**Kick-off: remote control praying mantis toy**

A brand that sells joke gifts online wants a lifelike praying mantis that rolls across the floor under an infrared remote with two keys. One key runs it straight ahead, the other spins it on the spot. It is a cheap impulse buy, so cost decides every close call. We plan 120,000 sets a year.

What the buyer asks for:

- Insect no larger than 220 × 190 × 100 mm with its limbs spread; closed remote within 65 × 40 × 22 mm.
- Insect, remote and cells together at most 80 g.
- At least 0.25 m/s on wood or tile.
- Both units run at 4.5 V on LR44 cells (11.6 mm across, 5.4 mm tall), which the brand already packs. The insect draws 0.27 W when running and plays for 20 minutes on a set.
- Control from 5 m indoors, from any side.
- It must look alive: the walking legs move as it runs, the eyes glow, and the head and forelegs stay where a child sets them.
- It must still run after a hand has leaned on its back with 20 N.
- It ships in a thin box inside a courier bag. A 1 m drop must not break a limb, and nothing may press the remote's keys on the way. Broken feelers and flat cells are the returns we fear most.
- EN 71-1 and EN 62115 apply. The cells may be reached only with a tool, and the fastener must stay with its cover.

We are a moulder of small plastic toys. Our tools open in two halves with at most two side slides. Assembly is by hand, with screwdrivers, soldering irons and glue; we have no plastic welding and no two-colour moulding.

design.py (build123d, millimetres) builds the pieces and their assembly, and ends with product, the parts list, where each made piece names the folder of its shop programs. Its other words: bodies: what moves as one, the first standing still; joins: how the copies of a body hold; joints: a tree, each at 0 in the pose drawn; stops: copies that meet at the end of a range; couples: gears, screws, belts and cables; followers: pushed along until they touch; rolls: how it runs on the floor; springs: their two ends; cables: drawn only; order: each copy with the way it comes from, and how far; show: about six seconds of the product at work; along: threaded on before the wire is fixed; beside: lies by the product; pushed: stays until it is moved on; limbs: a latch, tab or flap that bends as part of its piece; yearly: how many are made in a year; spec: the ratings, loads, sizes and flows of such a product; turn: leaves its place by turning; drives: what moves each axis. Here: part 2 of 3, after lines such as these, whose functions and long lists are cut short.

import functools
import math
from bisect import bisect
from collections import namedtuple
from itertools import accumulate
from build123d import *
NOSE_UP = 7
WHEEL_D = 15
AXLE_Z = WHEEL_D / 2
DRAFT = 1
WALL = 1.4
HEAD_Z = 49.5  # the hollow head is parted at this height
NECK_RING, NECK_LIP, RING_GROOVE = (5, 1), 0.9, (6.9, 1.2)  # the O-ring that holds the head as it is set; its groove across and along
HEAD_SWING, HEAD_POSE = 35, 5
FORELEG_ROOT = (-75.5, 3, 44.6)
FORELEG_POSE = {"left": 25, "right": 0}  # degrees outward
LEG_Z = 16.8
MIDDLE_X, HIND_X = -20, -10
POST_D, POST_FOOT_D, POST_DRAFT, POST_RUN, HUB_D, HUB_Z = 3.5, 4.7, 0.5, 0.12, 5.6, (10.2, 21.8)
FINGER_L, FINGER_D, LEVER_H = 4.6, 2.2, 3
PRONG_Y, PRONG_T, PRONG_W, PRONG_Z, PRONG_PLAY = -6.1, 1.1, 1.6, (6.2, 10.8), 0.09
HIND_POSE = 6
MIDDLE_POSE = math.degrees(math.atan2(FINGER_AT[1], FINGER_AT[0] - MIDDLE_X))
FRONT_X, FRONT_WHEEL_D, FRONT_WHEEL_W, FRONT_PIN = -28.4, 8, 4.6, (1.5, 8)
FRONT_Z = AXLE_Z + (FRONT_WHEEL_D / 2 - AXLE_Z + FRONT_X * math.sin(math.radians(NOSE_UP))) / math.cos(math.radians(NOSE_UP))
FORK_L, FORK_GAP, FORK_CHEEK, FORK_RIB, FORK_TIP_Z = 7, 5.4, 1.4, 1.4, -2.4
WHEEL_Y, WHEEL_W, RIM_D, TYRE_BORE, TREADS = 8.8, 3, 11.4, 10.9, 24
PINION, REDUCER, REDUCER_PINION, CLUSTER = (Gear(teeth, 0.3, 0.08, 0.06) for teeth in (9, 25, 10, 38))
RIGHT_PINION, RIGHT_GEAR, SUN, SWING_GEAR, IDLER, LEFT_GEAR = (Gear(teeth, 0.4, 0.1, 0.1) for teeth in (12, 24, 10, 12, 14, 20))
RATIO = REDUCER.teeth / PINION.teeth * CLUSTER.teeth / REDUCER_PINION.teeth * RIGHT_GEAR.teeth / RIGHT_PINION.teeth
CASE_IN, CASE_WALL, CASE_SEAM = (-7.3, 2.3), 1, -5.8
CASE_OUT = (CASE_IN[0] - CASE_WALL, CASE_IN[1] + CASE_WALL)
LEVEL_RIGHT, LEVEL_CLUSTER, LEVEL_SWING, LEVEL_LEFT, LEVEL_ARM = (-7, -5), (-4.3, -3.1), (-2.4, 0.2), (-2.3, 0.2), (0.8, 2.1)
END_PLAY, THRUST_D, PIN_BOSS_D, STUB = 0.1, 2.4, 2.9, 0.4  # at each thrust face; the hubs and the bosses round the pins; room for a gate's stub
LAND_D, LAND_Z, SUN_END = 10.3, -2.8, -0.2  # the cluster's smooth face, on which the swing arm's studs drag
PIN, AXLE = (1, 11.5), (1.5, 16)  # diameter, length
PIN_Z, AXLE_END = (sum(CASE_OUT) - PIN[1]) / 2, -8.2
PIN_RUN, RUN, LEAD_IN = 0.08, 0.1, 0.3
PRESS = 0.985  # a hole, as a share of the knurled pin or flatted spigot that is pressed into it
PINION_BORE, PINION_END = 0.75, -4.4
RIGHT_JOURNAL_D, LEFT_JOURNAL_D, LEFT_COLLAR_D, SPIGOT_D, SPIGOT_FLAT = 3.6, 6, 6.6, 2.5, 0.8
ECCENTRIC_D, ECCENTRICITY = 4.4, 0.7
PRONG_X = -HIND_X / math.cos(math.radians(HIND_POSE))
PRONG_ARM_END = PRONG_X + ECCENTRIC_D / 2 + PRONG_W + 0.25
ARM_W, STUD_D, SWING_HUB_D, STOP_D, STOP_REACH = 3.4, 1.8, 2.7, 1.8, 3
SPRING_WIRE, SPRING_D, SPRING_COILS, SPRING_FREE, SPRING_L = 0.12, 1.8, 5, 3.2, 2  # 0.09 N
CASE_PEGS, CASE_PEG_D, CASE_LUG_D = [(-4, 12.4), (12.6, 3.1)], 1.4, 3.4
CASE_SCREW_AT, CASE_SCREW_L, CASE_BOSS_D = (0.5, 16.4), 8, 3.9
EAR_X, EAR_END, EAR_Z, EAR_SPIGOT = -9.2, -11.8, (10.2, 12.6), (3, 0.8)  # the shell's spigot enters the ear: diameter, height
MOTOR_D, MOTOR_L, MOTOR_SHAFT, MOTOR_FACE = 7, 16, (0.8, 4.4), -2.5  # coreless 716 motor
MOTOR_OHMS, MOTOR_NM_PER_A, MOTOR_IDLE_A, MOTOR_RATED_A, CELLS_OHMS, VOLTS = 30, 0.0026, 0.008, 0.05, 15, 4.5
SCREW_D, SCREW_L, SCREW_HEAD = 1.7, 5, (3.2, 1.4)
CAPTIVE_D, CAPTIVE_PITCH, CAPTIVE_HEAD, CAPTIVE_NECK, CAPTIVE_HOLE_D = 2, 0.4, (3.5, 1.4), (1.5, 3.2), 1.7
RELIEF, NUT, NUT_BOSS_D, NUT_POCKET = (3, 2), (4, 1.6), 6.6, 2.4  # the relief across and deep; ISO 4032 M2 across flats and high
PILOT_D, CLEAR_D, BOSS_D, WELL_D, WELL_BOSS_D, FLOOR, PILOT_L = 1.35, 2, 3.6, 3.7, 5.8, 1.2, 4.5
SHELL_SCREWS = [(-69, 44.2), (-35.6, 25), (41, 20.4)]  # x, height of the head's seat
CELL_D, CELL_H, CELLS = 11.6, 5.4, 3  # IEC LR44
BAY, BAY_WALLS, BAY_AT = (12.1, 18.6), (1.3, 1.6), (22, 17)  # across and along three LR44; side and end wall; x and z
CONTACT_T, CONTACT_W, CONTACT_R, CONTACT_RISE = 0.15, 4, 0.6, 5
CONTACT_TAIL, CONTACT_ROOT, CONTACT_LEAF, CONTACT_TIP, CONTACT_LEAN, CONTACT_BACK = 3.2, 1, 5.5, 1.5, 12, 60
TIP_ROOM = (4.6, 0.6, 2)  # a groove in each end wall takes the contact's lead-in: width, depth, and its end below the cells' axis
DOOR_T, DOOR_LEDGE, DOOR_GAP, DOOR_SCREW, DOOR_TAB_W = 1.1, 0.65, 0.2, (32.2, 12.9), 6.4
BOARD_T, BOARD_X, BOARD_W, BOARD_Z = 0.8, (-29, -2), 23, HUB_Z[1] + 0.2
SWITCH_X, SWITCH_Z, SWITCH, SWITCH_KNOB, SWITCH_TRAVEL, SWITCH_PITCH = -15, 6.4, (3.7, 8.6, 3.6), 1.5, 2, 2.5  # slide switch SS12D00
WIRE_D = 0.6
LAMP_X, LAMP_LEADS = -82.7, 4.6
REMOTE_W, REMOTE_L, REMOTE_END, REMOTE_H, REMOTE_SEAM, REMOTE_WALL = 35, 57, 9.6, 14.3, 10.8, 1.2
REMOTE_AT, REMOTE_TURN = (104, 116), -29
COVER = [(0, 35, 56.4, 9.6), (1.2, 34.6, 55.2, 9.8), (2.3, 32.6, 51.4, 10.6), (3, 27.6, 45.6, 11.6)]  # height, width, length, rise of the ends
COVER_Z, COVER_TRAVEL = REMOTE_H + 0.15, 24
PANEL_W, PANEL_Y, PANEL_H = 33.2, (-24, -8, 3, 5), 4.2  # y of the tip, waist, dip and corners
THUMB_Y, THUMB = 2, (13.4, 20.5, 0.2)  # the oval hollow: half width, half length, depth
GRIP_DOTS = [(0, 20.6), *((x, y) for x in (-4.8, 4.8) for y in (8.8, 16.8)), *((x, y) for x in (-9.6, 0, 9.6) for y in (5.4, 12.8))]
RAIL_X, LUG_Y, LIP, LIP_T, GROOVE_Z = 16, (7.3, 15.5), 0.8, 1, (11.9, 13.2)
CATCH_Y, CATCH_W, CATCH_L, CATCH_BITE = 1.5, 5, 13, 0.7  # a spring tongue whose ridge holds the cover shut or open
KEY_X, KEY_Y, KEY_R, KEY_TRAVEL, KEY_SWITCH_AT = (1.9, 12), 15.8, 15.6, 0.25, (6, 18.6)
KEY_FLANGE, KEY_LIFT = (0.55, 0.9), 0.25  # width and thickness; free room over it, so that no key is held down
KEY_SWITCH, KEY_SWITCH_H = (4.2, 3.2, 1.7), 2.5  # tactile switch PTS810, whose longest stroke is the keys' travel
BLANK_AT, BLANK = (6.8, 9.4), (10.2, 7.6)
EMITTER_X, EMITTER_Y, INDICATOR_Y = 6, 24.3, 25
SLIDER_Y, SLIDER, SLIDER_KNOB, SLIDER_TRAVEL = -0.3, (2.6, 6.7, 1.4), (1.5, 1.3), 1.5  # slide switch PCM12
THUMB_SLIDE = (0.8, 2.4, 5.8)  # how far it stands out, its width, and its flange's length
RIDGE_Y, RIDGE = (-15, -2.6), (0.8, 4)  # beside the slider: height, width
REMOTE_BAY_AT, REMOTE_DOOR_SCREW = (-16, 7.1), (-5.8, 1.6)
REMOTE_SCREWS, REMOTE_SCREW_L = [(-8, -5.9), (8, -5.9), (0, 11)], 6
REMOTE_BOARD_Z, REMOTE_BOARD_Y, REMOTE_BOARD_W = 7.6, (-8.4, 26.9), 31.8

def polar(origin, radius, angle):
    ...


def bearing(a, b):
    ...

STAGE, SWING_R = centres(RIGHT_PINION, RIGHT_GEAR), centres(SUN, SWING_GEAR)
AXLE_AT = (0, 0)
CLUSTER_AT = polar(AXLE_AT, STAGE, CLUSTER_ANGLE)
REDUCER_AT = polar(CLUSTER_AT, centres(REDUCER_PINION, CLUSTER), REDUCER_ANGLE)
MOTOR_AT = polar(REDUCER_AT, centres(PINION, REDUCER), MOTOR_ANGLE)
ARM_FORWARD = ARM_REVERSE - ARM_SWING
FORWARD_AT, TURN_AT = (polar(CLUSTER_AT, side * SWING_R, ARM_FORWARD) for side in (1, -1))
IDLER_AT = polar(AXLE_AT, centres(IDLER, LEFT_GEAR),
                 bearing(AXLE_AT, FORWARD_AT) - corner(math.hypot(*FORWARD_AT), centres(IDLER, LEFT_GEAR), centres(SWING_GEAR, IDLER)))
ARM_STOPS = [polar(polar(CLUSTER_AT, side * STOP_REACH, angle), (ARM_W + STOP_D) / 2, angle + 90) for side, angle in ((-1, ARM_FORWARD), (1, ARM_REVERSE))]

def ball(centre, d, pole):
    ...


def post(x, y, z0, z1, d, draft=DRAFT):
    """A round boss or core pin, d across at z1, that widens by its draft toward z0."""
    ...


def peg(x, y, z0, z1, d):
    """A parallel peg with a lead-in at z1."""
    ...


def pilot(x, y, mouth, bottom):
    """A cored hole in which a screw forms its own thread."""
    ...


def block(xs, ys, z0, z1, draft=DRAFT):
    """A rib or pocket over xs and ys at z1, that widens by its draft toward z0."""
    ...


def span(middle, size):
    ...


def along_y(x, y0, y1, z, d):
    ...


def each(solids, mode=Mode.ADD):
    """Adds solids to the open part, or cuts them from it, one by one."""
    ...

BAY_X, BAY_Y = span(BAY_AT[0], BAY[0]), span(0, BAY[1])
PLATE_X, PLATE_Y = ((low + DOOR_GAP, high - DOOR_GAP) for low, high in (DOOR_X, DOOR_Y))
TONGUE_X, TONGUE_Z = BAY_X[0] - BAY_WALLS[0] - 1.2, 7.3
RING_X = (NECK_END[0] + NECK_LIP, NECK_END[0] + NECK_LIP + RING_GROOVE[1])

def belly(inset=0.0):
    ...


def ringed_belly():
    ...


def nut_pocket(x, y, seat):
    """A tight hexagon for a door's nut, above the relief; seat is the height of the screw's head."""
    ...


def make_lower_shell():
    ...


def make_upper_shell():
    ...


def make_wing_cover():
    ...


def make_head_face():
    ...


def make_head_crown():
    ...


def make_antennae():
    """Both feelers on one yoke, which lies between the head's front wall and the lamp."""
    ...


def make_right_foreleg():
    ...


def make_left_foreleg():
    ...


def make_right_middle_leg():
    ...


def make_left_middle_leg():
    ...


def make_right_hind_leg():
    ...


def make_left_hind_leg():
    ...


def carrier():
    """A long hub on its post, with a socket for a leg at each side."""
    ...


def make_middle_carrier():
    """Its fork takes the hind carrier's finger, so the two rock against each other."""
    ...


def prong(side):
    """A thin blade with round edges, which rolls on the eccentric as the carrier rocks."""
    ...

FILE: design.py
def make_hind_carrier():
    """Two prongs, joined by a web, straddle the eccentric of the left wheel."""
    with BuildPart() as bar:
        add(carrier())
        with BuildSketch(Plane.XY.offset(LEG_Z)):
            with Locations((-FINGER_L, 0)):
                Circle(FINGER_D / 2)
                Rectangle(FINGER_L - 2.2, 1.3, align=(Align.MIN, Align.CENTER))
            with Locations((1.7, PRONG_Y)):
                Rectangle(PRONG_ARM_END - 1.7, PRONG_T + 0.3, align=(Align.MIN, Align.CENTER))
        extrude(amount=LEVER_H / 2, both=True)
        each(prong(side) for side in (-1, 1))
        add(block(span(PRONG_X, ECCENTRIC_D + PRONG_W), span(PRONG_Y, PRONG_T - 0.1), LEG_Z, PRONG_Z[1], POST_DRAFT))
    return bar.part


# ---------------------------------------------------------------- gears

def toothed(gear):
    """The outline of a 20 degree involute spur gear, with a tooth on +x."""
    teeth, module, backlash, clearance = gear
    pitch, pressure = module * teeth / 2, math.radians(20)
    base, tip, root = pitch * math.cos(pressure), pitch + module, pitch - module - clearance
    involute = lambda a: math.tan(a) - a
    half = lambda r: math.degrees((math.pi * module - backlash) / 4 / pitch + involute(pressure) - involute(math.acos(min(base / r, 1))))
    low, edges = max(base, root + 0.05), []
    for k in range(teeth):
        at = lambda r, side, step=0: polar((0, 0), r, (k + step) * 360 / teeth + side * half(max(r, low)))
        edges += [Edge.make_line(at(root, -1), at(low, -1)), Edge.make_three_point_arc(at(low, -1), at((low + tip) / 2, -1), at(tip, -1)),
                  Edge.make_line(at(tip, -1), at(tip, 1)), Edge.make_three_point_arc(at(tip, 1), at((low + tip) / 2, 1), at(low, 1)),
                  Edge.make_line(at(low, 1), at(root, 1)), Edge.make_line(at(root, 1), at(root, -1, 1))]
    return Face(Wire(edges))


def teeth_over(gear, z0, z1):
    return Solid.extrude(Pos(0, 0, z0) * toothed(gear), (0, 0, z1 - z0))


def spigot(z0, z1):
    """The wheel's seat, with a flat that carries the torque."""
    return peg(0, 0, z0, z1, SPIGOT_D) - block((SPIGOT_FLAT, 3), (-3, 3), -20, 20, 0)


def make_pinion():
    with BuildPart() as gear:
        add(teeth_over(PINION, LEVEL_RIGHT[0], PINION_END))
        Hole(PINION_BORE / 2, 20)
    return gear.part


def reducer_recess():
    """It takes the gate's stub, in the gear's outer face."""
    with BuildPart(mode=Mode.PRIVATE) as recess:
        with BuildSketch(Plane.XY.offset(LEVEL_RIGHT[0])):
            Circle(THRUST_D / 2 + 1.4)
            Circle(THRUST_D / 2, mode=Mode.SUBTRACT)
        extrude(amount=STUB)
    return recess.part


def make_reducer_gear():
    with BuildPart() as gear:
        each([teeth_over(REDUCER, *LEVEL_RIGHT), teeth_over(REDUCER_PINION, LEVEL_RIGHT[1], LAND_Z)])
        add(reducer_recess(), mode=Mode.SUBTRACT)
        Hole((PIN[0] + PIN_RUN) / 2, 20)
    return gear.part


def spring_pocket():
    return post(0, 0, CASE_IN[0], CASE_IN[0] + SPRING_L, SPRING_D + 0.2, 0)


def make_cluster_gear():
    """A large gear with a small one on each face: one for the right wheel, and the sun between the swing gears."""
    with BuildPart() as gear:
        each([teeth_over(RIGHT_PINION, CASE_IN[0] + 2 * END_PLAY, LEVEL_CLUSTER[0]), teeth_over(CLUSTER, *LEVEL_CLUSTER),
              post(0, 0, LEVEL_CLUSTER[1], LAND_Z, LAND_D, 0), teeth_over(SUN, LAND_Z, SUN_END)])
        add(spring_pocket(), mode=Mode.SUBTRACT)
        Hole((PIN[0] + PIN_RUN) / 2, 20)
    return gear.part


def make_drag_spring():
    """It presses the cluster's smooth face on the swing arm's studs."""
    with BuildPart() as spring:
        Cylinder(SPRING_D / 2, SPRING_L, align=(Align.CENTER, Align.CENTER, Align.MIN))
        Hole(SPRING_D / 2 - SPRING_WIRE, 20)
    return spring.part


def make_swing_gear():
    """A low hub on each face keeps its teeth off the cluster and the arm."""
    with BuildPart() as gear:
        each([teeth_over(SWING_GEAR, *LEVEL_SWING), post(0, 0, LAND_Z + END_PLAY, LEVEL_ARM[0] - END_PLAY, SWING_HUB_D, 0)])
        Hole((STUD_D + RUN) / 2, 20)
    return gear.part


def make_idler_gear():
    with BuildPart() as gear:
        add(teeth_over(IDLER, *LEVEL_SWING))
        Hole((PIN[0] + PIN_RUN) / 2, 20)
    return gear.part


def axle_seat():
    return post(0, 0, 0, AXLE_END, AXLE[0] * PRESS, 0)


def axle_bearing():
    return post(0, 0, LEVEL_LEFT[0], AXLE_END + AXLE[1] + END_PLAY, AXLE[0] + RUN / 2, 0.5)


def make_right_wheel_gear():
    with BuildPart() as gear:
        each([teeth_over(RIGHT_GEAR, *LEVEL_RIGHT), post(0, 0, LEVEL_RIGHT[0], -WHEEL_Y, RIGHT_JOURNAL_D, 0), spigot(-WHEEL_Y, -WHEEL_Y - WHEEL_W)])
        add(axle_seat(), mode=Mode.SUBTRACT)
    return gear.part


def make_left_wheel_gear():
    """A sleeve that runs on the axle out to the wheel, with the eccentric that wags the legs."""
    collar, shoulder = LEVEL_ARM[0] - END_PLAY, CASE_OUT[1] + 0.1
    with BuildPart() as gear:
        each([teeth_over(LEFT_GEAR, *LEVEL_LEFT), post(0, 0, LEVEL_LEFT[1], collar, LEFT_COLLAR_D, 0), post(0, 0, collar, shoulder, LEFT_JOURNAL_D - RUN, 0.5)])
        each([post(ECCENTRICITY, 0, shoulder, WHEEL_Y, ECCENTRIC_D - 0.05, 0.5), spigot(WHEEL_Y, WHEEL_Y + WHEEL_W)])
        add(axle_bearing(), mode=Mode.SUBTRACT)
    return gear.part


def make_swing_arm():
    """A balanced bar, fast on the cluster's pin, which turns in both walls. Its two studs carry the swing gears and drag on the cluster."""
    with BuildPart() as arm:
        with BuildSketch(Plane.XY.offset(LEVEL_ARM[0])):
            SlotCenterToCenter(2 * SWING_R, ARM_W)
        extrude(amount=LEVEL_ARM[1] - LEVEL_ARM[0])
        each(peg(side * SWING_R, 0, LEVEL_ARM[0], LAND_Z, STUD_D) for side in (-1, 1))
        add(post(0, 0, SUN_END + STUB, CASE_IN[1], THRUST_D, 0))
        Hole(PIN[0] * PRESS / 2, 20)
    return arm.part


# ---------------------------------------------------------------- gearbox

CASE_ROOM = [(AXLE_AT, 5.55), (IDLER_AT, 3.5), (MOTOR_AT, 3.75), (TURN_AT, 3.35)]  # the round corners, anticlockwise


def case_outline(grow, z):
    """Arcs about the gears, joined by tangents."""
    rounds = [(centre, r + grow) for centre, r in CASE_ROOM]
    ways = [bearing(a, b) - math.degrees(math.acos((r - s) / math.dist(a, b))) for (a, r), (b, s) in zip(rounds, rounds[1:] + rounds[:1])]
    edges = []
    for k, (centre, r) in enumerate(rounds):
        start, end = ways[k - 1], ways[k - 1] + (ways[k] - ways[k - 1]) % 360
        edges += [Edge.make_three_point_arc(*(polar(centre, r, a) for a in (start, (start + end) / 2, end))),
                  Edge.make_line(polar(centre, r, end), polar(*rounds[(k + 1) % len(rounds)], end))]
    return Pos(0, 0, z) * Face(Wire(edges))


def case_tub(grow, depth_to):
    """From the seam to a floor, with draft."""
    shrink = abs(depth_to - CASE_SEAM) * math.tan(math.radians(0.7))
    return Solid.make_loft([case_outline(grow, CASE_SEAM).outer_wire(), case_outline(grow - shrink, depth_to).outer_wire()], True)


def ear_hole():
    """The screw's hole, and below it the seat for the shell's spigot."""
    low, high = (z - AXLE_Z for z in EAR_Z)
    return along_y(EAR_X, low, high + 0.5, CASE_SEAM, CLEAR_D) + along_y(EAR_X, low - 0.5, low + EAR_SPIGOT[1], CASE_SEAM, EAR_SPIGOT[0] + RUN)


def seam_holes():
    """A round hole and a slot for the pegs that set the halves to each other, and the screw's hole."""
    with BuildSketch(Plane.XY.offset(CASE_SEAM)) as holes:
        with Locations(CASE_PEGS[1]):
            Circle(CASE_PEG_D / 2 + 0.04)
        with Locations(CASE_PEGS[0]):
            SlotOverall(CASE_PEG_D + 0.25, CASE_PEG_D + 0.08, rotation=bearing(*CASE_PEGS))
    return [*(Solid.extrude(face, (0, 0, 3)) for face in holes.sketch.faces()), pilot(*CASE_SCREW_AT, CASE_SEAM, CASE_OUT[0] + CASE_SCREW_L + 0.8)]


def case_half(k):
    """The right (0) or left (1) tub, with its three lugs and its half of the ear that holds it in the shell."""
    way = 1 if k else -1
    with BuildPart() as half:
        add(case_tub(CASE_WALL, CASE_OUT[k]))
        each([*(post(*at, CASE_SEAM, CASE_OUT[k], CASE_LUG_D, 0.7) for at in CASE_PEGS), post(*CASE_SCREW_AT, CASE_SEAM, CASE_OUT[k], CASE_BOSS_D, 0.7)])
        add(block((EAR_END, -4.6), (EAR_Z[0] - AXLE_Z, EAR_Z[1] - AXLE_Z), CASE_SEAM, CASE_SEAM + way * (CASE_SEAM - CASE_OUT[0]), 0))
        each([case_tub(0, CASE_IN[k]), ear_hole()], Mode.SUBTRACT)
    return half.part


def motor_seat():
    """A drafted guide, and at its bottom six crush ribs."""
    ribs = [post(*polar(MOTOR_AT, MOTOR_D / 2 + 0.45, a), MOTOR_FACE + 3, MOTOR_FACE, 1, 0) for a in range(30, 360, 60)]
    return [post(*MOTOR_AT, 12, MOTOR_FACE + 3, MOTOR_D + 0.1, 0.5), post(*MOTOR_AT, MOTOR_FACE + 3, MOTOR_FACE, MOTOR_D + 0.1, 0).cut(*ribs)]


def make_left_gearbox_half():
    shoulder = MOTOR_FACE - 1
    with BuildPart() as case:
        add(case_half(1))
        each([post(*MOTOR_AT, CASE_IN[1], shoulder, MOTOR_D + 1.85, 0.7), post(*MOTOR_AT, CASE_OUT[1], CASE_OUT[1] + 3, MOTOR_D + 2.1, 0.7)])
        each([post(*REDUCER_AT, shoulder - 1, MOTOR_FACE, 4.4, 0)], Mode.SUBTRACT)  # room for the reducer's pinion
        # Thrust bosses for the reducer, the idler and the left wheel's gear, and the swing arm's two stops
        each([post(*REDUCER_AT, CASE_IN[1], LAND_Z + END_PLAY, PIN_BOSS_D, 0.7), post(*IDLER_AT, CASE_IN[1], LEVEL_SWING[1] + END_PLAY, PIN_BOSS_D),
              post(*AXLE_AT, CASE_IN[1], LEVEL_ARM[0], LEFT_JOURNAL_D + 2 * CASE_WALL, 0)])
        each(post(*at, CASE_IN[1], LEVEL_ARM[0] + 2 * END_PLAY, STOP_D, 0) for at in ARM_STOPS)
        each([*motor_seat(), post(*MOTOR_AT, MOTOR_FACE, shoulder, 3.7, 0), post(*AXLE_AT, 0, 5, LEFT_JOURNAL_D + RUN, 0)], Mode.SUBTRACT)
        each([*(post(*at, shoulder, 5, PIN[0] * PRESS, 0) for at in (IDLER_AT, REDUCER_AT)), post(*CLUSTER_AT, 0, 5, PIN[0] + PIN_RUN, 0)], Mode.SUBTRACT)
        each(seam_holes(), Mode.SUBTRACT)
    return case.part


def make_right_gearbox_half():
    thrust = LEVEL_RIGHT[0] - END_PLAY
    with BuildPart() as case:
        add(case_half(0))
        each(peg(*at, CASE_SEAM, CASE_SEAM + 2.7, CASE_PEG_D) for at in CASE_PEGS)
        # Thrust bosses for the reducer and the idler; the axle's bearing stands between the right wheel and its gear
        gear_room = post(*AXLE_AT, 0, CASE_IN[0], RIGHT_GEAR.module * (RIGHT_GEAR.teeth + 2) + 0.55, 0.5)
        each([post(*REDUCER_AT, CASE_IN[0], thrust, THRUST_D, 0), post(*IDLER_AT, CASE_IN[0], LEVEL_SWING[0] - END_PLAY, PIN_BOSS_D, 0.5) - gear_room,
              post(*AXLE_AT, thrust, END_PLAY - WHEEL_Y, RIGHT_JOURNAL_D + 2 * CASE_WALL, 0)])
        each([post(*AXLE_AT, 0, -10, RIGHT_JOURNAL_D + RUN, 0), post(*CASE_SCREW_AT, -10, CASE_SEAM, CLEAR_D - 0.1, 0.7)], Mode.SUBTRACT)
        each((post(*at, 0, -10, PIN[0] + PIN_RUN, 0) for at in (CLUSTER_AT, IDLER_AT, REDUCER_AT)), Mode.SUBTRACT)
    return case.part


# ---------------------------------------------------------------- wheels

def make_wheel_hub():
    """The flat carries the torque, and the wall of the wheel's well keeps it on."""
    with BuildPart() as hub:
        with BuildSketch():
            Circle(RIM_D / 2)
        extrude(amount=WHEEL_W)
        with BuildSketch():
            Circle(RIM_D / 2 - 1.1)
            Circle(SPIGOT_D / 2 + 1.1, mode=Mode.SUBTRACT)
        extrude(amount=WHEEL_W - 1.2, mode=Mode.SUBTRACT)
        with BuildSketch():
            Circle(SPIGOT_D * PRESS / 2)
            with Locations((SPIGOT_FLAT * PRESS, 0)):
                Rectangle(SPIGOT_D, SPIGOT_D, align=(Align.MIN, Align.CENTER), mode=Mode.SUBTRACT)
        extrude(amount=WHEEL_W, mode=Mode.SUBTRACT)
    return hub.part


def make_tyre():
    with BuildPart() as tyre:
        with BuildSketch():
            Circle(WHEEL_D / 2)
            Circle(TYRE_BORE / 2, mode=Mode.SUBTRACT)
        extrude(amount=WHEEL_W)
        fillet(tyre.edges().filter_by(GeomType.CIRCLE).sort_by(SortBy.RADIUS)[-2:], 0.7)
        with BuildSketch():
            with PolarLocations(WHEEL_D / 2 + 0.3, TREADS, 180 / TREADS):
                Circle(0.5)
        extrude(amount=WHEEL_W, mode=Mode.SUBTRACT)
    return tyre.part


def make_front_wheel():
    with BuildPart() as wheel:
        Cylinder(FRONT_WHEEL_D / 2, FRONT_WHEEL_W)
        fillet(wheel.edges().filter_by(GeomType.CIRCLE), 1.7)
        Hole((FRONT_PIN[0] + 2 * RUN) / 2)
    return wheel.part


# ---------------------------------------------------------------- cell bay and electrics

@functools.cache
def make_cell_door():
    xs, ys = PLATE_X, PLATE_Y
    tab, (screw_x, seat) = span(0, DOOR_TAB_W), DOOR_SCREW
    with BuildPart() as door:
        each([ringed_belly() & block(xs, ys, 0, 20, 0)])
        each([belly(DOOR_T)], Mode.SUBTRACT)
        ribs = [block(span(BAY_AT[0], 6.4), span(k * CELL_H, 1), 0, 13) - along_y(BAY_AT[0], *BAY_Y, BAY_AT[1], CELL_D + 0.3) for k in (-1, 0, 1)]
        roots = [block((xs[0], xs[0] + FLOOR), tab, 0, TONGUE_Z + DOOR_T, 0), block((xs[1] - FLOOR, xs[1]), tab, 0, seat + FLOOR, 0)]
        each(rib & belly(WALL / 2) for rib in ribs + roots)
        each([block((TONGUE_X, xs[0]), tab, TONGUE_Z, TONGUE_Z + DOOR_T, 0), block((xs[1], screw_x + 2.2), tab, seat, seat + FLOOR, 0)])
        each([post(screw_x, 0, seat, seat + FLOOR, CAPTIVE_HOLE_D, 0)], Mode.SUBTRACT)
    return door.part


CONTACT_BITE = 0.12
CONTACT_JAW = BAY_WALLS[1] - 2 * CONTACT_BITE
# From the solder tail, over the wall and down into the bay: straight length, then bend
CONTACT_RUN = [(CONTACT_TAIL, 90), (CONTACT_JAW - 2 * CONTACT_R, 90), (CONTACT_ROOT, -CONTACT_LEAN), (CONTACT_LEAF, CONTACT_BACK), (CONTACT_TIP, 0)]

CONTACT_START = (BAY[1] / 2 + BAY_WALLS[1] - CONTACT_BITE, CONTACT_RISE - CONTACT_TAIL)
CONTACT_HOLE, CONTACT_HOLE_D = 1.5, 0.9


def make_cell_contact():
    """A spring that clips over the bay's end wall, with a tip that leads the cell in; the origin is the middle of the cells."""
    at, heading = polar(CONTACT_START, CONTACT_T / 2, 0), 90
    with BuildPart() as contact:
        with BuildSketch(Plane.YZ):
            with BuildLine():
                sides = [polar(at, CONTACT_T / 2, heading + turn) for turn in (90, -90)]
                Line(*sides)
                for length, bend in CONTACT_RUN:
                    ends = [polar(p, length, heading) for p in sides]
                    for p, q in zip(sides, ends):
                        Line(p, q)
                    at, sides = polar(at, length, heading), ends
                    if bend:
                        inward = heading + math.copysign(90, bend)
                        centre = polar(at, CONTACT_R + CONTACT_T / 2, inward)
                        swung = lambda p, share: polar(centre, math.dist(p, centre), inward + 180 + share * bend)
                        for p in sides:
                            ThreePointArc(p, swung(p, 0.5), swung(p, 1))
                        at, sides, heading = swung(at, 1), [swung(p, 1) for p in sides], heading + bend
                Line(*sides)
            make_face()
        extrude(amount=CONTACT_W / 2, both=True)
        add(along_y(0, CONTACT_START[0] - 0.2, CONTACT_START[0] + 1, CONTACT_START[1] + CONTACT_HOLE, CONTACT_HOLE_D), mode=Mode.SUBTRACT)
    return contact.part


def make_receiver_board():
    with BuildPart() as board:
        with BuildSketch():
            with Locations((sum(BOARD_X) / 2, 0)):
                RectangleRounded(BOARD_X[1] - BOARD_X[0], BOARD_W, 1.5)
            with Locations((MIDDLE_X, 0), (HIND_X, 0)):
                Circle(CLEAR_D / 2, mode=Mode.SUBTRACT)
        extrude(amount=BOARD_T)
    return board.part


def make_screw(length=SCREW_L):
    with BuildPart() as screw:
        Cylinder(SCREW_HEAD[0] / 2, SCREW_HEAD[1], align=(Align.CENTER, Align.CENTER, Align.MIN))
        fillet(screw.edges().sort_by(Axis.Z)[-1], 0.6)
        add(post(0, 0, 0, 1.4 - length, SCREW_D, 0))
        add(Solid.make_cone(0.15, SCREW_D / 2, 1.4, Plane.XY.offset(-length)))
        with BuildSketch(Plane.XY.offset(SCREW_HEAD[1])):
            Rectangle(1.8, 0.4)
            Rectangle(0.4, 1.8)
        extrude(amount=-0.7, mode=Mode.SUBTRACT)
    return screw.part


def make_door_screw():
    with BuildPart() as screw:
        Cylinder(CAPTIVE_HEAD[0] / 2, CAPTIVE_HEAD[1], align=(Align.CENTER, Align.CENTER, Align.MIN))
        fillet(screw.edges().sort_by(Axis.Z)[-1], 0.6)
        each([post(0, 0, 0, -CAPTIVE_NECK[1], CAPTIVE_NECK[0], 0), peg(0, 0, -CAPTIVE_NECK[1], -SCREW_L, CAPTIVE_D)])
        with BuildSketch(Plane.XY.offset(CAPTIVE_HEAD[1])):
            Rectangle(2, 0.45)
            Rectangle(0.45, 2)
        extrude(amount=-0.8, mode=Mode.SUBTRACT)
    return screw.part


def make_door_nut():
    with BuildPart() as nut:
        with BuildSketch():
            RegularPolygon(NUT[0] / 2, 6, major_radius=False)
            Circle(CAPTIVE_D / 2, mode=Mode.SUBTRACT)
        extrude(amount=NUT[1])
    return nut.part


def make_neck_ring():
    with BuildPart() as ring:
        Torus(sum(NECK_RING) / 2, NECK_RING[1] / 2)
    return ring.part


# Each pin is knurled where it is pressed into plastic: from and to, along the pin
PIN_KNURL, SWING_KNURL = (PIN[1] - 2.6, PIN[1]), (SUN_END + STUB - PIN_Z, CASE_IN[1] - PIN_Z)
AXLE_KNURL, FRONT_KNURL = (0, LEVEL_RIGHT[1] - AXLE_END), (FRONT_PIN[1] / 2 + FORK_GAP / 2, FRONT_PIN[1])


def plain_pin(d, length):
    with BuildPart() as pin:
        Cylinder(d / 2, length, align=(Align.CENTER, Align.CENTER, Align.MIN))
        chamfer(pin.edges().filter_by(GeomType.CIRCLE), d / 10)
    return pin.part


def make_gear_pin():
    return plain_pin(*PIN)


def make_swing_pin():
    return plain_pin(*PIN)


def make_axle():
    return plain_pin(*AXLE)


def make_front_wheel_pin():
    return plain_pin(*FRONT_PIN)


def make_cell():
    """IEC LR44; the cap is the minus pole."""
    with BuildPart() as cell:
        Cylinder(CELL_D / 2, CELL_H - 0.4, align=(Align.CENTER, Align.CENTER, Align.MIN))
        fillet(cell.edges().filter_by(GeomType.CIRCLE), 0.5)
        Cylinder(4.5, CELL_H, align=(Align.CENTER, Align.CENTER, Align.MIN))
    return cell.part


def make_motor_can():
    with BuildPart() as can:
        add(post(0, 0, MOTOR_FACE, MOTOR_FACE + MOTOR_L, MOTOR_D, 0))
        chamfer(can.edges().filter_by(GeomType.CIRCLE), 0.3)
        add(post(0, 0, MOTOR_FACE, MOTOR_FACE + MOTOR_L - 1, MOTOR_SHAFT[0] + 0.06, 0), mode=Mode.SUBTRACT)
    return can.part


def make_motor_rotor():
    with BuildPart() as rotor:
        add(post(0, 0, MOTOR_FACE - MOTOR_SHAFT[1], MOTOR_FACE + MOTOR_L - 1.05, MOTOR_SHAFT[0], 0))
    return rotor.part


def make_power_switch():
    with BuildPart() as switch:
        add(block(span(0, SWITCH[0]), span(0, SWITCH[1]), 0, SWITCH[2], 0))
        each(block(span(0, 0.4), span(y, 0.6), SWITCH[2], SWITCH[2] + 2, 0) for y in (-SWITCH_PITCH, 0, SWITCH_PITCH))
        add(block(span(0, SWITCH_KNOB + 0.1), span(0, SWITCH_KNOB + SWITCH_TRAVEL), 0, 1.5, 0), mode=Mode.SUBTRACT)
    return switch.part


def make_power_knob():
    with BuildPart() as knob:
        add(block(span(0, SWITCH_KNOB), span(0, SWITCH_KNOB), -3, 1.5, 0))
    return knob.part


def led():
    """A 3 mm (T-1) lamp, with its flange on z = 0."""
    with BuildPart() as lamp:
        each([post(0, 0, 0, 1, 3.8, 0), post(0, 0, 1, 5.2, 3, 0)])
        fillet(lamp.edges().sort_by(Axis.Z)[-1], 1.45)
    return lamp.part


LED_PITCH, LED_LEAD, LEAD_HOLE_D = 2.54, 0.5, 0.9


def make_led(leads=3.5):
    with BuildPart() as lamp:
        add(led())
        each(block(span(x, LED_LEAD), span(0, LED_LEAD), 0, -leads, 0) for x in span(0, LED_PITCH))
    return lamp.part


# ---------------------------------------------------------------- remote

NOSE_Y = REMOTE_L / 2 - (REMOTE_W ** 2 / 4 + REMOTE_END ** 2) / 2 / REMOTE_END  # centre of the nose's arc
REMOTE_BOARD_TOP = REMOTE_BOARD_Z + BOARD_T
REMOTE_ROOF = REMOTE_H - REMOTE_WALL
REMOTE_BAY_X, REMOTE_BAY_Y = span(0, BAY[1]), span(REMOTE_BAY_AT[0], BAY[0])
REMOTE_PLATE_Y = span(REMOTE_BAY_AT[0], PLATE_X[1] - PLATE_X[0])
REMOTE_TONGUE_Y, REMOTE_TONGUE_Z = REMOTE_BAY_Y[0] - BAY_WALLS[0] - 1.2, REMOTE_WALL + 0.15
LIP_Z = GROOVE_Z[0] + 0.15 - COVER_Z
EMITTER_BEND_Y = EMITTER_Y - 1.5
REMOTE_PADS = {"plus": (-13, -6.2), "minus": (13, -6.2)}
SLIDE_X = -REMOTE_W / 2 + REMOTE_WALL + 0.15  # the outer face of the thumb slide's flange
SLIDER_X = SLIDE_X + 0.15 + SLIDER_KNOB[0] + SLIDER[0] / 2
KEY_FLANGE_Z = REMOTE_ROOF - KEY_LIFT
COVER_GAP = COVER_Z - REMOTE_H


def remote_outline(inset=0.0, z=0.0, size=(REMOTE_W, REMOTE_L, REMOTE_END)):
    """Straight flanks between two round ends."""
    w, l, rise = size[0] / 2 - inset, size[1] / 2 - inset, size[2] - inset * 0.35
    with BuildSketch(Plane.XY.offset(z)) as outline:
        with BuildLine():
            for s in (1, -1):
                ThreePointArc((s * w, s * (l - rise)), (0, s * l), (-s * w, s * (l - rise)))
                Line((-s * w, s * (l - rise)), (-s * w, -s * (l - rise)))
        make_face()
        fillet(outline.vertices(), 5 - inset)
    return outline.sketch.face()


def remote_tub(inset, to_z, edge):
    """From the seam to a floor or roof, with draft and a round edge."""
    with BuildPart() as tub:
        extrude(remote_outline(inset, REMOTE_SEAM), amount=to_z - REMOTE_SEAM, dir=(0, 0, 1), taper=DRAFT)
        fillet(tub.faces().sort_by(Axis.Z)[-1 if to_z > REMOTE_SEAM else 0].edges(), edge)
    return tub.part


def emitter_holes():
    return [along_y(side * EMITTER_X, EMITTER_Y + 1, REMOTE_L, REMOTE_SEAM, 3.3) for side in (-1, 1)]


def remote_back_pockets():
    """What is sunk into the back from outside."""
    (y, seat), tab = REMOTE_DOOR_SCREW, span(0, DOOR_TAB_W + 0.5)
    out = [block(span(0, BAY[1] + 2 * DOOR_LEDGE), span(REMOTE_BAY_AT[0], BAY[0] + 2 * DOOR_LEDGE), -1, DOOR_T),
           block(REMOTE_BAY_X, REMOTE_BAY_Y, -1, REMOTE_BAY_AT[1] + CONTACT_RISE, 0.5),
           block(span(0, BAY[1] + 2 * TIP_ROOM[1]), span(REMOTE_BAY_AT[0], TIP_ROOM[0]), -1, REMOTE_BAY_AT[1] - TIP_ROOM[2], 0.5),
           block(tab, (REMOTE_BAY_Y[1] - 1, y + 3.2), -1, seat + FLOOR), post(0, y, seat, seat + FLOOR + RELIEF[1], RELIEF[0]),
           block(tab, (REMOTE_BAY_Y[0] - BAY_WALLS[0] - 0.15, REMOTE_BAY_Y[0] + 1), -1, REMOTE_TONGUE_Z + DOOR_T + 0.6, 0.5)]
    for x, y in REMOTE_SCREWS:
        out += [post(x, y, -1, REMOTE_BOARD_Z - FLOOR, WELL_D), post(x, y, 0, REMOTE_BOARD_Z, CLEAR_D, 0)]
    return out


def cover_stops(play=0.0):
    end = LUG_Y[0] - COVER_TRAVEL
    return [((side * (RAIL_X - LIP - play), side * (REMOTE_W / 2 - 0.7 + 10 * play)), (end - 2 - play, end + play)) for side in (-1, 1)]


def stop_notches():
    return [block(xs, ys, REMOTE_SEAM - 1, GROOVE_Z[0], 0) for xs, ys in cover_stops(0.15)]


def slider_notch():
    return block((-REMOTE_W, -REMOTE_W / 2 + 2), span(SLIDER_Y, SLIDER_TRAVEL + THUMB_SLIDE[1] + 0.4), REMOTE_SEAM + 1, REMOTE_BOARD_TOP)


@functools.cache
def make_remote_back():
    y, seat = REMOTE_DOOR_SCREW
    with BuildPart() as case:
        add(remote_tub(0, 0, 2))
        add(block((-REMOTE_W / 2 - RIDGE[0] + 0.3, -REMOTE_W / 2 + 0.5), RIDGE_Y, REMOTE_SEAM, REMOTE_SEAM - RIDGE[1], 4))
        add(remote_tub(REMOTE_WALL, REMOTE_WALL, 0.9), mode=Mode.SUBTRACT)
        add(block(span(0, BAY[1] + 2 * BAY_WALLS[1] - 0.06), span(REMOTE_BAY_AT[0], BAY[0] + 2 * BAY_WALLS[0] - 0.2), 0.8,
                  REMOTE_BAY_AT[1] + CONTACT_RISE, 0.5))
        each([block(span(0, DOOR_TAB_W + 3), (REMOTE_BAY_Y[1], y + 4.4), 0.8, seat + 2 * FLOOR), post(0, y, 0.8, seat + FLOOR + RELIEF[1] + NUT_POCKET, NUT_BOSS_D)])
        each(post(*at, 0.8, REMOTE_BOARD_Z, WELL_BOSS_D) for at in REMOTE_SCREWS)
        each(post(side * KEY_SWITCH_AT[0], KEY_SWITCH_AT[1], 0.8, REMOTE_BOARD_Z, 2) for side in (-1, 1))  # under the keys
        for xs, ys in cover_stops():
            each([block(xs, ys, 0.8, REMOTE_SEAM, 0.5) & remote_tub(REMOTE_WALL / 2, REMOTE_WALL / 2, 1.4), block(xs, ys, REMOTE_SEAM, GROOVE_Z[1] - 0.3, 0)])
        each([*remote_back_pockets(), nut_pocket(0, y, seat), *emitter_holes(), slider_notch()], Mode.SUBTRACT)
    return case.part


def key_outline(side, grow, z):
    """A quarter round that follows the nose."""
    with BuildSketch(Plane.XY.offset(z)) as key:
        with Locations((0, NOSE_Y)):
            Circle(KEY_R + grow)
        with Locations((side * sum(KEY_X) / 2, KEY_Y - grow)):
            Rectangle(KEY_X[1] - KEY_X[0] + 2 * grow, 12, align=(Align.CENTER, Align.MIN), mode=Mode.INTERSECT)
        fillet(key.vertices(), 1 + grow)
    return key.sketch.face()


def rail_grooves():
    return [block((side * (RAIL_X - LIP - 0.1), side * REMOTE_W), (-REMOTE_L, LUG_Y[1]), *GROOVE_Z, 0) for side in (-1, 1)]


def catch_slit():
    """The slit that frees the spring tongue on three sides."""
    root, tip = CATCH_Y - CATCH_L, CATCH_Y + 1
    around = block(span(0, CATCH_W + 2), (root, tip + 1), REMOTE_ROOF, REMOTE_H, 0)
    return around - block(span(0, CATCH_W), (root, tip), REMOTE_ROOF, REMOTE_H, 0)


def remote_front_pockets():
    out = [Solid.extrude(key_outline(side, 0, REMOTE_ROOF), (0, 0, 3)) for side in (-1, 1)] + [post(0, INDICATOR_Y, REMOTE_ROOF, REMOTE_H + 1, 3.2, 0)]
    return [*out, catch_slit(), *(block((side * RAIL_X, side * REMOTE_W), (-REMOTE_L, LUG_Y[1]), GROOVE_Z[1], REMOTE_H + 1, 0) for side in (-1, 1))]


def lid_room(grow=0.0):
    between_rails = block(span(0, 2 * (RAIL_X - LIP - 1.3 + grow)), span(0, REMOTE_L), REMOTE_SEAM - 1, REMOTE_H)
    return remote_tub(REMOTE_WALL - grow, REMOTE_ROOF + grow, 0.3) & between_rails


@functools.cache
def make_remote_front():
    with BuildPart() as lid:
        add(remote_tub(0, REMOTE_H, 0.6))
        add(lid_room(), mode=Mode.SUBTRACT)
        each(post(*at, REMOTE_ROOF, REMOTE_BOARD_TOP, BOSS_D) for at in REMOTE_SCREWS)
        each((pilot(*at, REMOTE_BOARD_Z, REMOTE_ROOF - 0.1) for at in REMOTE_SCREWS), Mode.SUBTRACT)
        each([*remote_front_pockets(), *rail_grooves(), *emitter_holes()], Mode.SUBTRACT)
        each(stop_notches(), Mode.SUBTRACT)
        with BuildSketch(Plane.YZ):  # the tongue's ridge
            with Locations((CATCH_Y, REMOTE_H)):
                Trapezoid(2 * (COVER_GAP + CATCH_BITE) + 0.2, COVER_GAP + CATCH_BITE, 45, align=(Align.CENTER, Align.MIN))
        extrude(amount=CATCH_W / 2 - 0.5, both=True)
        with BuildSketch(Plane.XY.offset(REMOTE_H)):  # two blank key fields
            with Locations(*((side * BLANK_AT[0], BLANK_AT[1]) for side in (-1, 1))):
                RectangleRounded(*BLANK, 1)
                RectangleRounded(BLANK[0] - 1.2, BLANK[1] - 1.2, 0.4, mode=Mode.SUBTRACT)
        extrude(amount=-0.2, mode=Mode.SUBTRACT)
    return lid.part


def cover_dome(inset=0.0):
    """The cover's crowned shape, from its rim on z = 0."""
    top = COVER[-1][0]
    return Solid.make_loft([remote_outline(inset * (1 + 0.25 * z / top), z * (1 - inset / top), size).outer_wire() for z, *size in COVER])


def cover_panel(inset, z):
    """The raised shield on the cover's lower half."""
    w, (tip, waist, dip, corner) = PANEL_W / 2 - inset, PANEL_Y
    with BuildSketch(Plane.XY.offset(z)) as panel:
        with BuildLine():
            ThreePointArc((w, corner - inset), (0, dip - inset), (-w, corner - inset))
            Line((-w, corner - inset), (-w, waist))
            ThreePointArc((-w, waist), (0, tip + inset), (w, waist))
            Line((w, waist), (w, corner - inset))
        make_face()
    return panel.sketch.face()


@functools.cache
def make_remote_cover():
    low = LIP_Z
    with BuildPart() as cover:
        add(cover_dome())
        with BuildSketch(Plane.XY.offset(COVER[-1][0])):
            with Locations((0, THUMB_Y)):
                Ellipse(*THUMB[:2])
        extrude(amount=-THUMB[2], mode=Mode.SUBTRACT)
        extrude(cover_panel(0, 0.6), amount=PANEL_H - 0.6, dir=(0, 0, 1), taper=8)
        each(ball((x, y, COVER[-1][0] - THUMB[2] - 0.4), 1.8, (0, 0, 1)) for x, y in GRIP_DOTS)
        each([cover_dome(REMOTE_WALL)], Mode.SUBTRACT)
        extrude(cover_panel(2.4, 0), amount=PANEL_H - REMOTE_WALL, dir=(0, 0, 1), taper=8, mode=Mode.SUBTRACT)
        for y in (CATCH_Y + CATCH_BITE + 0.6, CATCH_Y + COVER_TRAVEL - CATCH_BITE - 0.6):  # ribs that click over the tongue's ridge
            each([block(span(0, CATCH_W), span(y, 1), 2, 0, 0.5)])
        for side in (-1, 1):  # lugs that run in the rails
            each([block((side * (RAIL_X - LIP), side * (RAIL_X + 0.6)), LUG_Y, 0, 1.8, 0),
                  block((side * (RAIL_X + 0.15), side * (REMOTE_W / 2 - 0.1)), LUG_Y, 0, low, 0),
                  block((side * (RAIL_X - LIP + 0.1), side * (RAIL_X + 0.15)), LUG_Y, low, low + LIP_T, 0)])
    return cover.part


def make_key(side):
    with BuildPart() as key:
        extrude(key_outline(side, KEY_FLANGE[0], KEY_FLANGE_Z), amount=KEY_FLANGE[1], dir=(0, 0, -1))
        extrude(key_outline(side, -0.2, KEY_FLANGE_Z), amount=REMOTE_WALL, dir=(0, 0, 1))
        fillet(key.edges().group_by(Axis.Z)[-1], 0.3)
        add(post(side * KEY_SWITCH_AT[0], KEY_SWITCH_AT[1], KEY_FLANGE_Z - KEY_FLANGE[1], REMOTE_BOARD_TOP + KEY_SWITCH_H, 2.2))
    return key.part


def make_forward_key():
    return make_key(-1)


def make_turn_key():
    return make_key(1)


def make_remote_door():
    (y, seat), tab, ys = REMOTE_DOOR_SCREW, span(0, DOOR_TAB_W), REMOTE_PLATE_Y
    with BuildPart() as door:
        add(block(PLATE_Y, ys, 0, DOOR_T, 0))
        each([block(tab, (ys[0], ys[0] + FLOOR), DOOR_T, REMOTE_TONGUE_Z + DOOR_T, 0),
              block(tab, (REMOTE_TONGUE_Y, ys[0]), REMOTE_TONGUE_Z, REMOTE_TONGUE_Z + DOOR_T, 0),
              block(tab, (ys[1] - FLOOR, ys[1]), DOOR_T, seat + FLOOR, 0), block(tab, (ys[1], y + 2.2), seat, seat + FLOOR, 0)])
        add(post(0, y, 0, 5, CAPTIVE_HOLE_D, 0), mode=Mode.SUBTRACT)
    return door.part


LEAD_HOLES = [(x + dx, y) for x, y in ((-EMITTER_X, EMITTER_BEND_Y), (EMITTER_X, EMITTER_BEND_Y), (0, INDICATOR_Y)) for dx in span(0, LED_PITCH)]
REMOTE_BOARD_NOSE = REMOTE_BOARD_Y[1] - NOSE_Y
REMOTE_BOARD_SHOULDER = NOSE_Y + math.sqrt(REMOTE_BOARD_NOSE ** 2 - REMOTE_BOARD_W ** 2 / 4)


def make_remote_board():
    w = REMOTE_BOARD_W / 2
    with BuildPart() as board:
        with BuildSketch():
            with BuildLine():
                Polyline((-w, REMOTE_BOARD_SHOULDER), (-w, REMOTE_BOARD_Y[0]), (w, REMOTE_BOARD_Y[0]), (w, REMOTE_BOARD_SHOULDER))
                ThreePointArc((w, REMOTE_BOARD_SHOULDER), (0, REMOTE_BOARD_Y[1]), (-w, REMOTE_BOARD_SHOULDER))
            make_face()
            with Locations(*REMOTE_SCREWS):
                Circle(CLEAR_D / 2, mode=Mode.SUBTRACT)
            with Locations(*LEAD_HOLES):
                Circle(LEAD_HOLE_D / 2, mode=Mode.SUBTRACT)
        extrude(amount=BOARD_T)
    return board.part


def make_emitter():
    """Its leads are bent down into the board."""
    reach, drop = EMITTER_Y - EMITTER_BEND_Y, REMOTE_SEAM - REMOTE_BOARD_Z + 1
    with BuildPart() as lamp:
        add(led())
        for x in span(0, LED_PITCH):
            each([block(span(x, LED_LEAD), span(0, LED_LEAD), 0, -reach, 0), block(span(x, LED_LEAD), (-LED_LEAD / 2, drop), *span(-reach, LED_LEAD), 0)])
    return lamp.part


def make_key_switch():
    with BuildPart() as switch:
        add(block(span(0, KEY_SWITCH[0]), span(0, KEY_SWITCH[1]), 0, KEY_SWITCH[2], 0))
        each([post(0, 0, 3, 1, 2.1, 0), post(0, 0, 1.3, 1 - KEY_TRAVEL, 2.7, 0)], Mode.SUBTRACT)
    return switch.part


def make_key_plunger():
    with BuildPart() as plunger:
        each([post(0, 0, 1, KEY_SWITCH_H, 2, 0), post(0, 0, 1, 1.3, 2.6, 0)])
    return plunger.part


def make_remote_switch():
    with BuildPart() as switch:
        add(block(span(0, SLIDER[0]), span(0, SLIDER[1]), 0, SLIDER[2], 0))
        add(block((-2, 0.4), span(0, SLIDER_KNOB[1] + SLIDER_TRAVEL), 0.25, 1.15, 0), mode=Mode.SUBTRACT)
    return switch.part


def make_remote_knob():
    with BuildPart() as knob:
        add(block((-SLIDER[0] / 2 - SLIDER_KNOB[0], 0.4), span(0, SLIDER_KNOB[1]), 0.3, 1.1, 0))
    return knob.part


def make_thumb_slide():
    """It straddles the switch's knob, and its flange keeps it behind the wall."""
    (proud, width, flange), low, high = THUMB_SLIDE, REMOTE_BOARD_TOP + 0.1, REMOTE_SEAM - 0.15
    with BuildPart() as slide:
        add(block((SLIDE_X, SLIDER_X - SLIDER[0] / 2 - 0.2), span(0, flange), low, high, 0))
        add(block((-REMOTE_W / 2 - proud, SLIDE_X), span(0, width), low, high, 0))
        fillet(slide.edges().filter_by(Axis.Z).group_by(Axis.X)[0], 0.5)
        add(block((SLIDE_X + 0.05, 0), span(0, SLIDER_KNOB[1] + 0.1), low, REMOTE_BOARD_TOP + 1.2, 0), mode=Mode.SUBTRACT)
    return slide.part


# ---------------------------------------------------------------- where things stand

BODY_AT = Pos(0, 0, AXLE_Z) * Rot(0, NOSE_UP, 0) * Pos(0, 0, -AXLE_Z)
GEARBOX = BODY_AT * Pos(0, 0, AXLE_Z) * Rot(90, 0, 0)
HEAD_AT = BODY_AT * Pos(0, 0, HEAD_Z) * Rot(HEAD_POSE, 0, 0) * Pos(0, 0, -HEAD_Z)
MIDDLE_AT = BODY_AT * Pos(MIDDLE_X, 0, 0) * Rot(0, 0, MIDDLE_POSE)
HIND_AT = BODY_AT * Pos(HIND_X, 0, 0) * Rot(0, 0, HIND_POSE)
FORELEG_AT = {name: BODY_AT * Pos(FORELEG_ROOT[0], side * FORELEG_ROOT[1], FORELEG_ROOT[2]) * Rot(0, 0, -side * FORELEG_POSE[name])
              for name, side in (("left", -1), ("right", 1))}
FRONT_AT = BODY_AT * Pos(FRONT_X, 0, FRONT_Z) * Rot(90, 0, 0)
CELLS_AT = BODY_AT * Pos(BAY_AT[0], 0, BAY_AT[1])
REMOTE = Pos(*REMOTE_AT, 0) * Rot(0, 0, REMOTE_TURN)
REMOTE_CELLS_AT = REMOTE * Pos(0, *REMOTE_BAY_AT) * Rot(0, 0, 90)
UPSIDE_DOWN = Rot(180, 0, 0)


def meshed(turn, gear, at, other, other_at):
    """The angle at which the other gear stands when it meshes with one that stands at turn."""
    line = bearing(at, other_at)
    return line + 180 + 180 / other.teeth - (turn - line) * gear.teeth / other.teeth


IDLER_TURN = meshed(0, LEFT_GEAR, AXLE_AT, IDLER, IDLER_AT)
FORWARD_TURN = meshed(IDLER_TURN, IDLER, IDLER_AT, SWING_GEAR, FORWARD_AT)
CLUSTER_TURN = meshed(FORWARD_TURN, SWING_GEAR, FORWARD_AT, SUN, CLUSTER_AT)
TURN_TURN = meshed(CLUSTER_TURN, SUN, CLUSTER_AT, SWING_GEAR, TURN_AT)
RIGHT_TURN = meshed(CLUSTER_TURN, RIGHT_PINION, CLUSTER_AT, RIGHT_GEAR, AXLE_AT)
REDUCER_TURN = meshed(CLUSTER_TURN, CLUSTER, CLUSTER_AT, REDUCER_PINION, REDUCER_AT)
PINION_TURN = meshed(REDUCER_TURN, REDUCER, REDUCER_AT, PINION, MOTOR_AT)


def geared(at, turn=0.0, z=0.0):
    return GEARBOX * Pos(*at, z) * Rot(0, 0, turn)


def stacked(frame):
    return [frame * Rot(90, 0, 0) * Pos(0, 0, (k - CELLS / 2) * CELL_H) for k in range(CELLS)]


def spot(frame, *point):
    return [round(v, 4) for v in (frame * Pos(*point)).position]


def way(frame, *vector):
    return [round(v, 6) for v in (frame * Pos(*vector)).position - frame.position]


if __name__ == "__main__":
    screw, long_screw, cell, contact = make_screw(), make_screw(REMOTE_SCREW_L), make_cell(), make_cell_contact()
    gear_pin, swing_gear, hub, tyre = make_gear_pin(), make_swing_gear(), make_wheel_hub(), make_tyre()
    door_screw, door_nut = make_door_screw(), make_door_nut()
    emitter, key_switch, plunger = make_emitter(), make_key_switch(), make_key_plunger()
    key_places = [REMOTE * Pos(side * KEY_SWITCH_AT[0], KEY_SWITCH_AT[1], REMOTE_BOARD_TOP) for side in (-1, 1)]
    assembly = Compound(children=[
        BODY_AT * make_lower_shell(),  # Lower shell-1
        BODY_AT * make_upper_shell(),  # Upper shell-1
        BODY_AT * make_wing_cover(),  # Wing cover-1
        HEAD_AT * make_head_face(),  # Head face-1
        HEAD_AT * make_head_crown(),  # Head crown-1
        HEAD_AT * make_antennae(),  # Antennae-1
        BODY_AT * Pos(sum(RING_X) / 2, 0, HEAD_Z) * Rot(0, 90, 0) * make_neck_ring(),  # Neck ring-1
        FORELEG_AT["left"] * make_left_foreleg(),  # Left foreleg-1
        FORELEG_AT["right"] * make_right_foreleg(),  # Right foreleg-1
        MIDDLE_AT * make_middle_carrier(),  # Middle carrier-1
        MIDDLE_AT * make_left_middle_leg(),  # Left middle leg-1
        MIDDLE_AT * make_right_middle_leg(),  # Right middle leg-1
        HIND_AT * make_hind_carrier(),  # Hind carrier-1
        HIND_AT * make_left_hind_leg(),  # Left hind leg-1
        HIND_AT * make_right_hind_leg(),  # Right hind leg-1
        FRONT_AT * make_front_wheel(),  # Front wheel-1
        FRONT_AT * Pos(0, 0, -FRONT_PIN[1] / 2) * make_front_wheel_pin(),  # Front wheel pin-1
        GEARBOX * make_left_gearbox_half(),  # Left gearbox half-1
        GEARBOX * make_right_gearbox_half(),  # Right gearbox half-1
        geared(CASE_SCREW_AT, 0, CASE_OUT[0]) * UPSIDE_DOWN * make_screw(CASE_SCREW_L),  # Gearbox screw-1
        geared(MOTOR_AT) * make_motor_can(),  # Motor can-1
        geared(MOTOR_AT) * make_motor_rotor(),  # Motor rotor-1
        geared(MOTOR_AT, PINION_TURN) * make_pinion(),  # Pinion-1
        geared(REDUCER_AT, REDUCER_TURN) * make_reducer_gear(),  # Reducer gear-1
        geared(CLUSTER_AT, CLUSTER_TURN) * make_cluster_gear(),  # Cluster gear-1
        geared(CLUSTER_AT, ARM_FORWARD) * make_swing_arm(),  # Swing arm-1
        geared(CLUSTER_AT, 0, PIN_Z) * make_swing_pin(),  # Swing pin-1
        geared(CLUSTER_AT, 0, CASE_IN[0]) * make_drag_spring(),  # Drag spring-1
        geared(FORWARD_AT, FORWARD_TURN) * swing_gear,  # Swing gear-1
        geared(TURN_AT, TURN_TURN) * swing_gear,  # Swing gear-2
        geared(IDLER_AT, IDLER_TURN) * make_idler_gear(),  # Idler gear-1
        *[geared(at, 0, PIN_Z) * gear_pin for at in (REDUCER_AT, IDLER_AT)],  # Gear pin
        geared(AXLE_AT) * make_left_wheel_gear(),  # Left wheel gear-1
        geared(AXLE_AT, RIGHT_TURN) * make_right_wheel_gear(),  # Right wheel gear-1
        geared(AXLE_AT, 0, AXLE_END) * make_axle(),  # Axle-1
        geared(AXLE_AT, 0, WHEEL_Y) * hub,  # Wheel hub-1
        geared(AXLE_AT, RIGHT_TURN, -WHEEL_Y) * UPSIDE_DOWN * hub,  # Wheel hub-2
        *[geared(AXLE_AT, NOSE_UP, z) * tyre for z in (WHEEL_Y, -WHEEL_Y - WHEEL_W)],  # Tyre
        BODY_AT * Pos(0, 0, BOARD_Z) * make_receiver_board(),  # Receiver board-1
        BODY_AT * Pos(SWITCH_X, 0, SWITCH_Z) * make_power_switch(),  # Power switch-1
        BODY_AT * Pos(SWITCH_X, SWITCH_TRAVEL / 2, SWITCH_Z) * make_power_knob(),  # Power knob-1
        HEAD_AT * Pos(LAMP_X, 0, HEAD_Z) * Rot(0, -90, 0) * Rot(0, 0, 90) * make_led(LAMP_LEADS),  # Head lamp-1
        BODY_AT * make_cell_door(),  # Cell door-1
        *[frame * Rot(0, 0, turn) * contact for frame in (CELLS_AT, REMOTE_CELLS_AT) for turn in (0, 180)],  # Cell contact
        *[place * cell for frame in (CELLS_AT, REMOTE_CELLS_AT) for place in stacked(frame)],  # Cell
        *[BODY_AT * Pos(x, 0, z) * UPSIDE_DOWN * screw for x, z in SHELL_SCREWS],  # Screw
        *[BODY_AT * Pos(x, 0, BOARD_Z + BOARD_T) * screw for x in (MIDDLE_X, HIND_X)],  # Screw
        BODY_AT * Pos(EAR_X, -CASE_SEAM, EAR_Z[1]) * screw,  # Screw-6
        BODY_AT * Pos(DOOR_SCREW[0], 0, DOOR_SCREW[1]) * UPSIDE_DOWN * door_screw,  # Door screw-1
        REMOTE * Pos(0, *REMOTE_DOOR_SCREW) * UPSIDE_DOWN * door_screw,  # Door screw-2
        BODY_AT * Pos(DOOR_SCREW[0], 0, DOOR_SCREW[1] + FLOOR + RELIEF[1]) * door_nut,  # Door nut-1
        REMOTE * Pos(0, REMOTE_DOOR_SCREW[0], REMOTE_DOOR_SCREW[1] + FLOOR + RELIEF[1]) * door_nut,  # Door nut-2
        REMOTE * make_remote_back(),  # Remote back-1
        REMOTE * make_remote_front(),  # Remote front-1
        REMOTE * Pos(0, 0, COVER_Z) * make_remote_cover(),  # Remote cover-1
        REMOTE * make_remote_door(),  # Remote door-1
        REMOTE * make_forward_key(),  # Forward key-1
        REMOTE * make_turn_key(),  # Turn key-1
        REMOTE * Pos(0, 0, REMOTE_BOARD_Z) * make_remote_board(),  # Remote board-1
        *[place * key_switch for place in key_places],  # Key switch
        *[place * plunger for place in key_places],  # Key plunger
        REMOTE * Pos(SLIDER_X, SLIDER_Y, REMOTE_BOARD_TOP) * make_remote_switch(),  # Remote switch-1
        REMOTE * Pos(SLIDER_X, SLIDER_Y + SLIDER_TRAVEL / 2, REMOTE_BOARD_TOP) * make_remote_knob(),  # Remote knob-1
        REMOTE * Pos(0, SLIDER_Y + SLIDER_TRAVEL / 2, 0) * make_thumb_slide(),  # Thumb slide-1
        *[REMOTE * Pos(side * EMITTER_X, EMITTER_Y, REMOTE_SEAM) * Rot(-90, 0, 0) * emitter for side in (-1, 1)],  # Emitter
        REMOTE * Pos(0, INDICATOR_Y, REMOTE_H - 5.25) * make_led(2.4),  # Indicator-1
        *[REMOTE * Pos(x, y, REMOTE_BOARD_Z - FLOOR) * UPSIDE_DOWN * long_screw for x, y in REMOTE_SCREWS],  # Remote screw
    ])

GREEN, LIMB_GREEN, WING_GREEN = "#7fa81c plastic", "#8fb414 plastic", "#a0ad18 plastic"
UP, DOWN, LEFT, RIGHT = (way(BODY_AT, *v) for v in ((0, 0, 1), (0, 0, -1), (0, -1, 0), (0, 1, 0)))
SIDES = {"Left": -1, "Right": 1}
FORELEG_AXES = {"left": UP, "right": DOWN}
MOTOR = "coreless motor 7 x 16 mm 4.5 V 30 ohm 2.6 mNm/A, 15700 rpm at no load, 0.37 mNm stall"

STALL_A = VOLTS / (MOTOR_OHMS + CELLS_OHMS)
RATED, STALL = (round((amps - MOTOR_IDLE_A) * MOTOR_NM_PER_A * RATIO * 0.7, 4) for amps in (MOTOR_RATED_A, STALL_A))
RATED_SPEED = round(math.degrees((VOLTS - MOTOR_RATED_A * (MOTOR_OHMS + CELLS_OHMS)) / MOTOR_NM_PER_A) / RATIO, -1)
SLIDE_SWITCH, SIDE_SWITCH, TACT_SWITCH = "slide switch SS12D00 0.3 A", "slide switch PCM12 0.3 A", "tactile switch PTS810 1.6 N"


def made(material, finish, *names, **more):
    return {name: {"folder": name.lower().replace(" ", "_"), "material": material, "finish": finish, **more} for name in names}


def hinge(name, on, at, axis, **more):
    return {"name": name, "type": "hinge", "on": on, "moves": name, "at": at, "axis": axis, **more}


def slide(name, at, axis, travel, **more):
    return {"name": name, "type": "slide", "on": "body", "moves": name, "at": at, "axis": axis, "range": travel, **more}


def mesh(follows, drive, gear, driving_gear, follower, driver):
    return {"follows": follows, "drive": drive, "ratio": -driving_gear.teeth / gear.teeth, "between": [follower, driver]}


def put(*copies, by=UP, travel=40):
    return {"put": list(copies), "from": by, "travel": travel}


def group(name, first, *steps):
    return {"group": name, "steps": [{"put": first}, *steps]}


def wire(colour, frame, points):
    ways = [Vector(points[min(k + 1, len(points) - 1)]) - Vector(points[max(k - 1, 0)]) for k in range(len(points))]
    return {"d": WIRE_D, "finish": f"{colour} plastic", "through": [["body", spot(frame, *p), way(frame, *w.normalized())] for p, w in zip(points, ways)]}


TAIL_Y, TAIL_Z = CONTACT_START[0] + CONTACT_T, CONTACT_START[1] + CONTACT_HOLE
MOTOR_END = (MOTOR_AT[0], -MOTOR_FACE - MOTOR_L, AXLE_Z + MOTOR_AT[1])
BOARD_TOP, SWITCH_PIN_Z = BOARD_Z + BOARD_T, SWITCH_Z + SWITCH[2] + 2
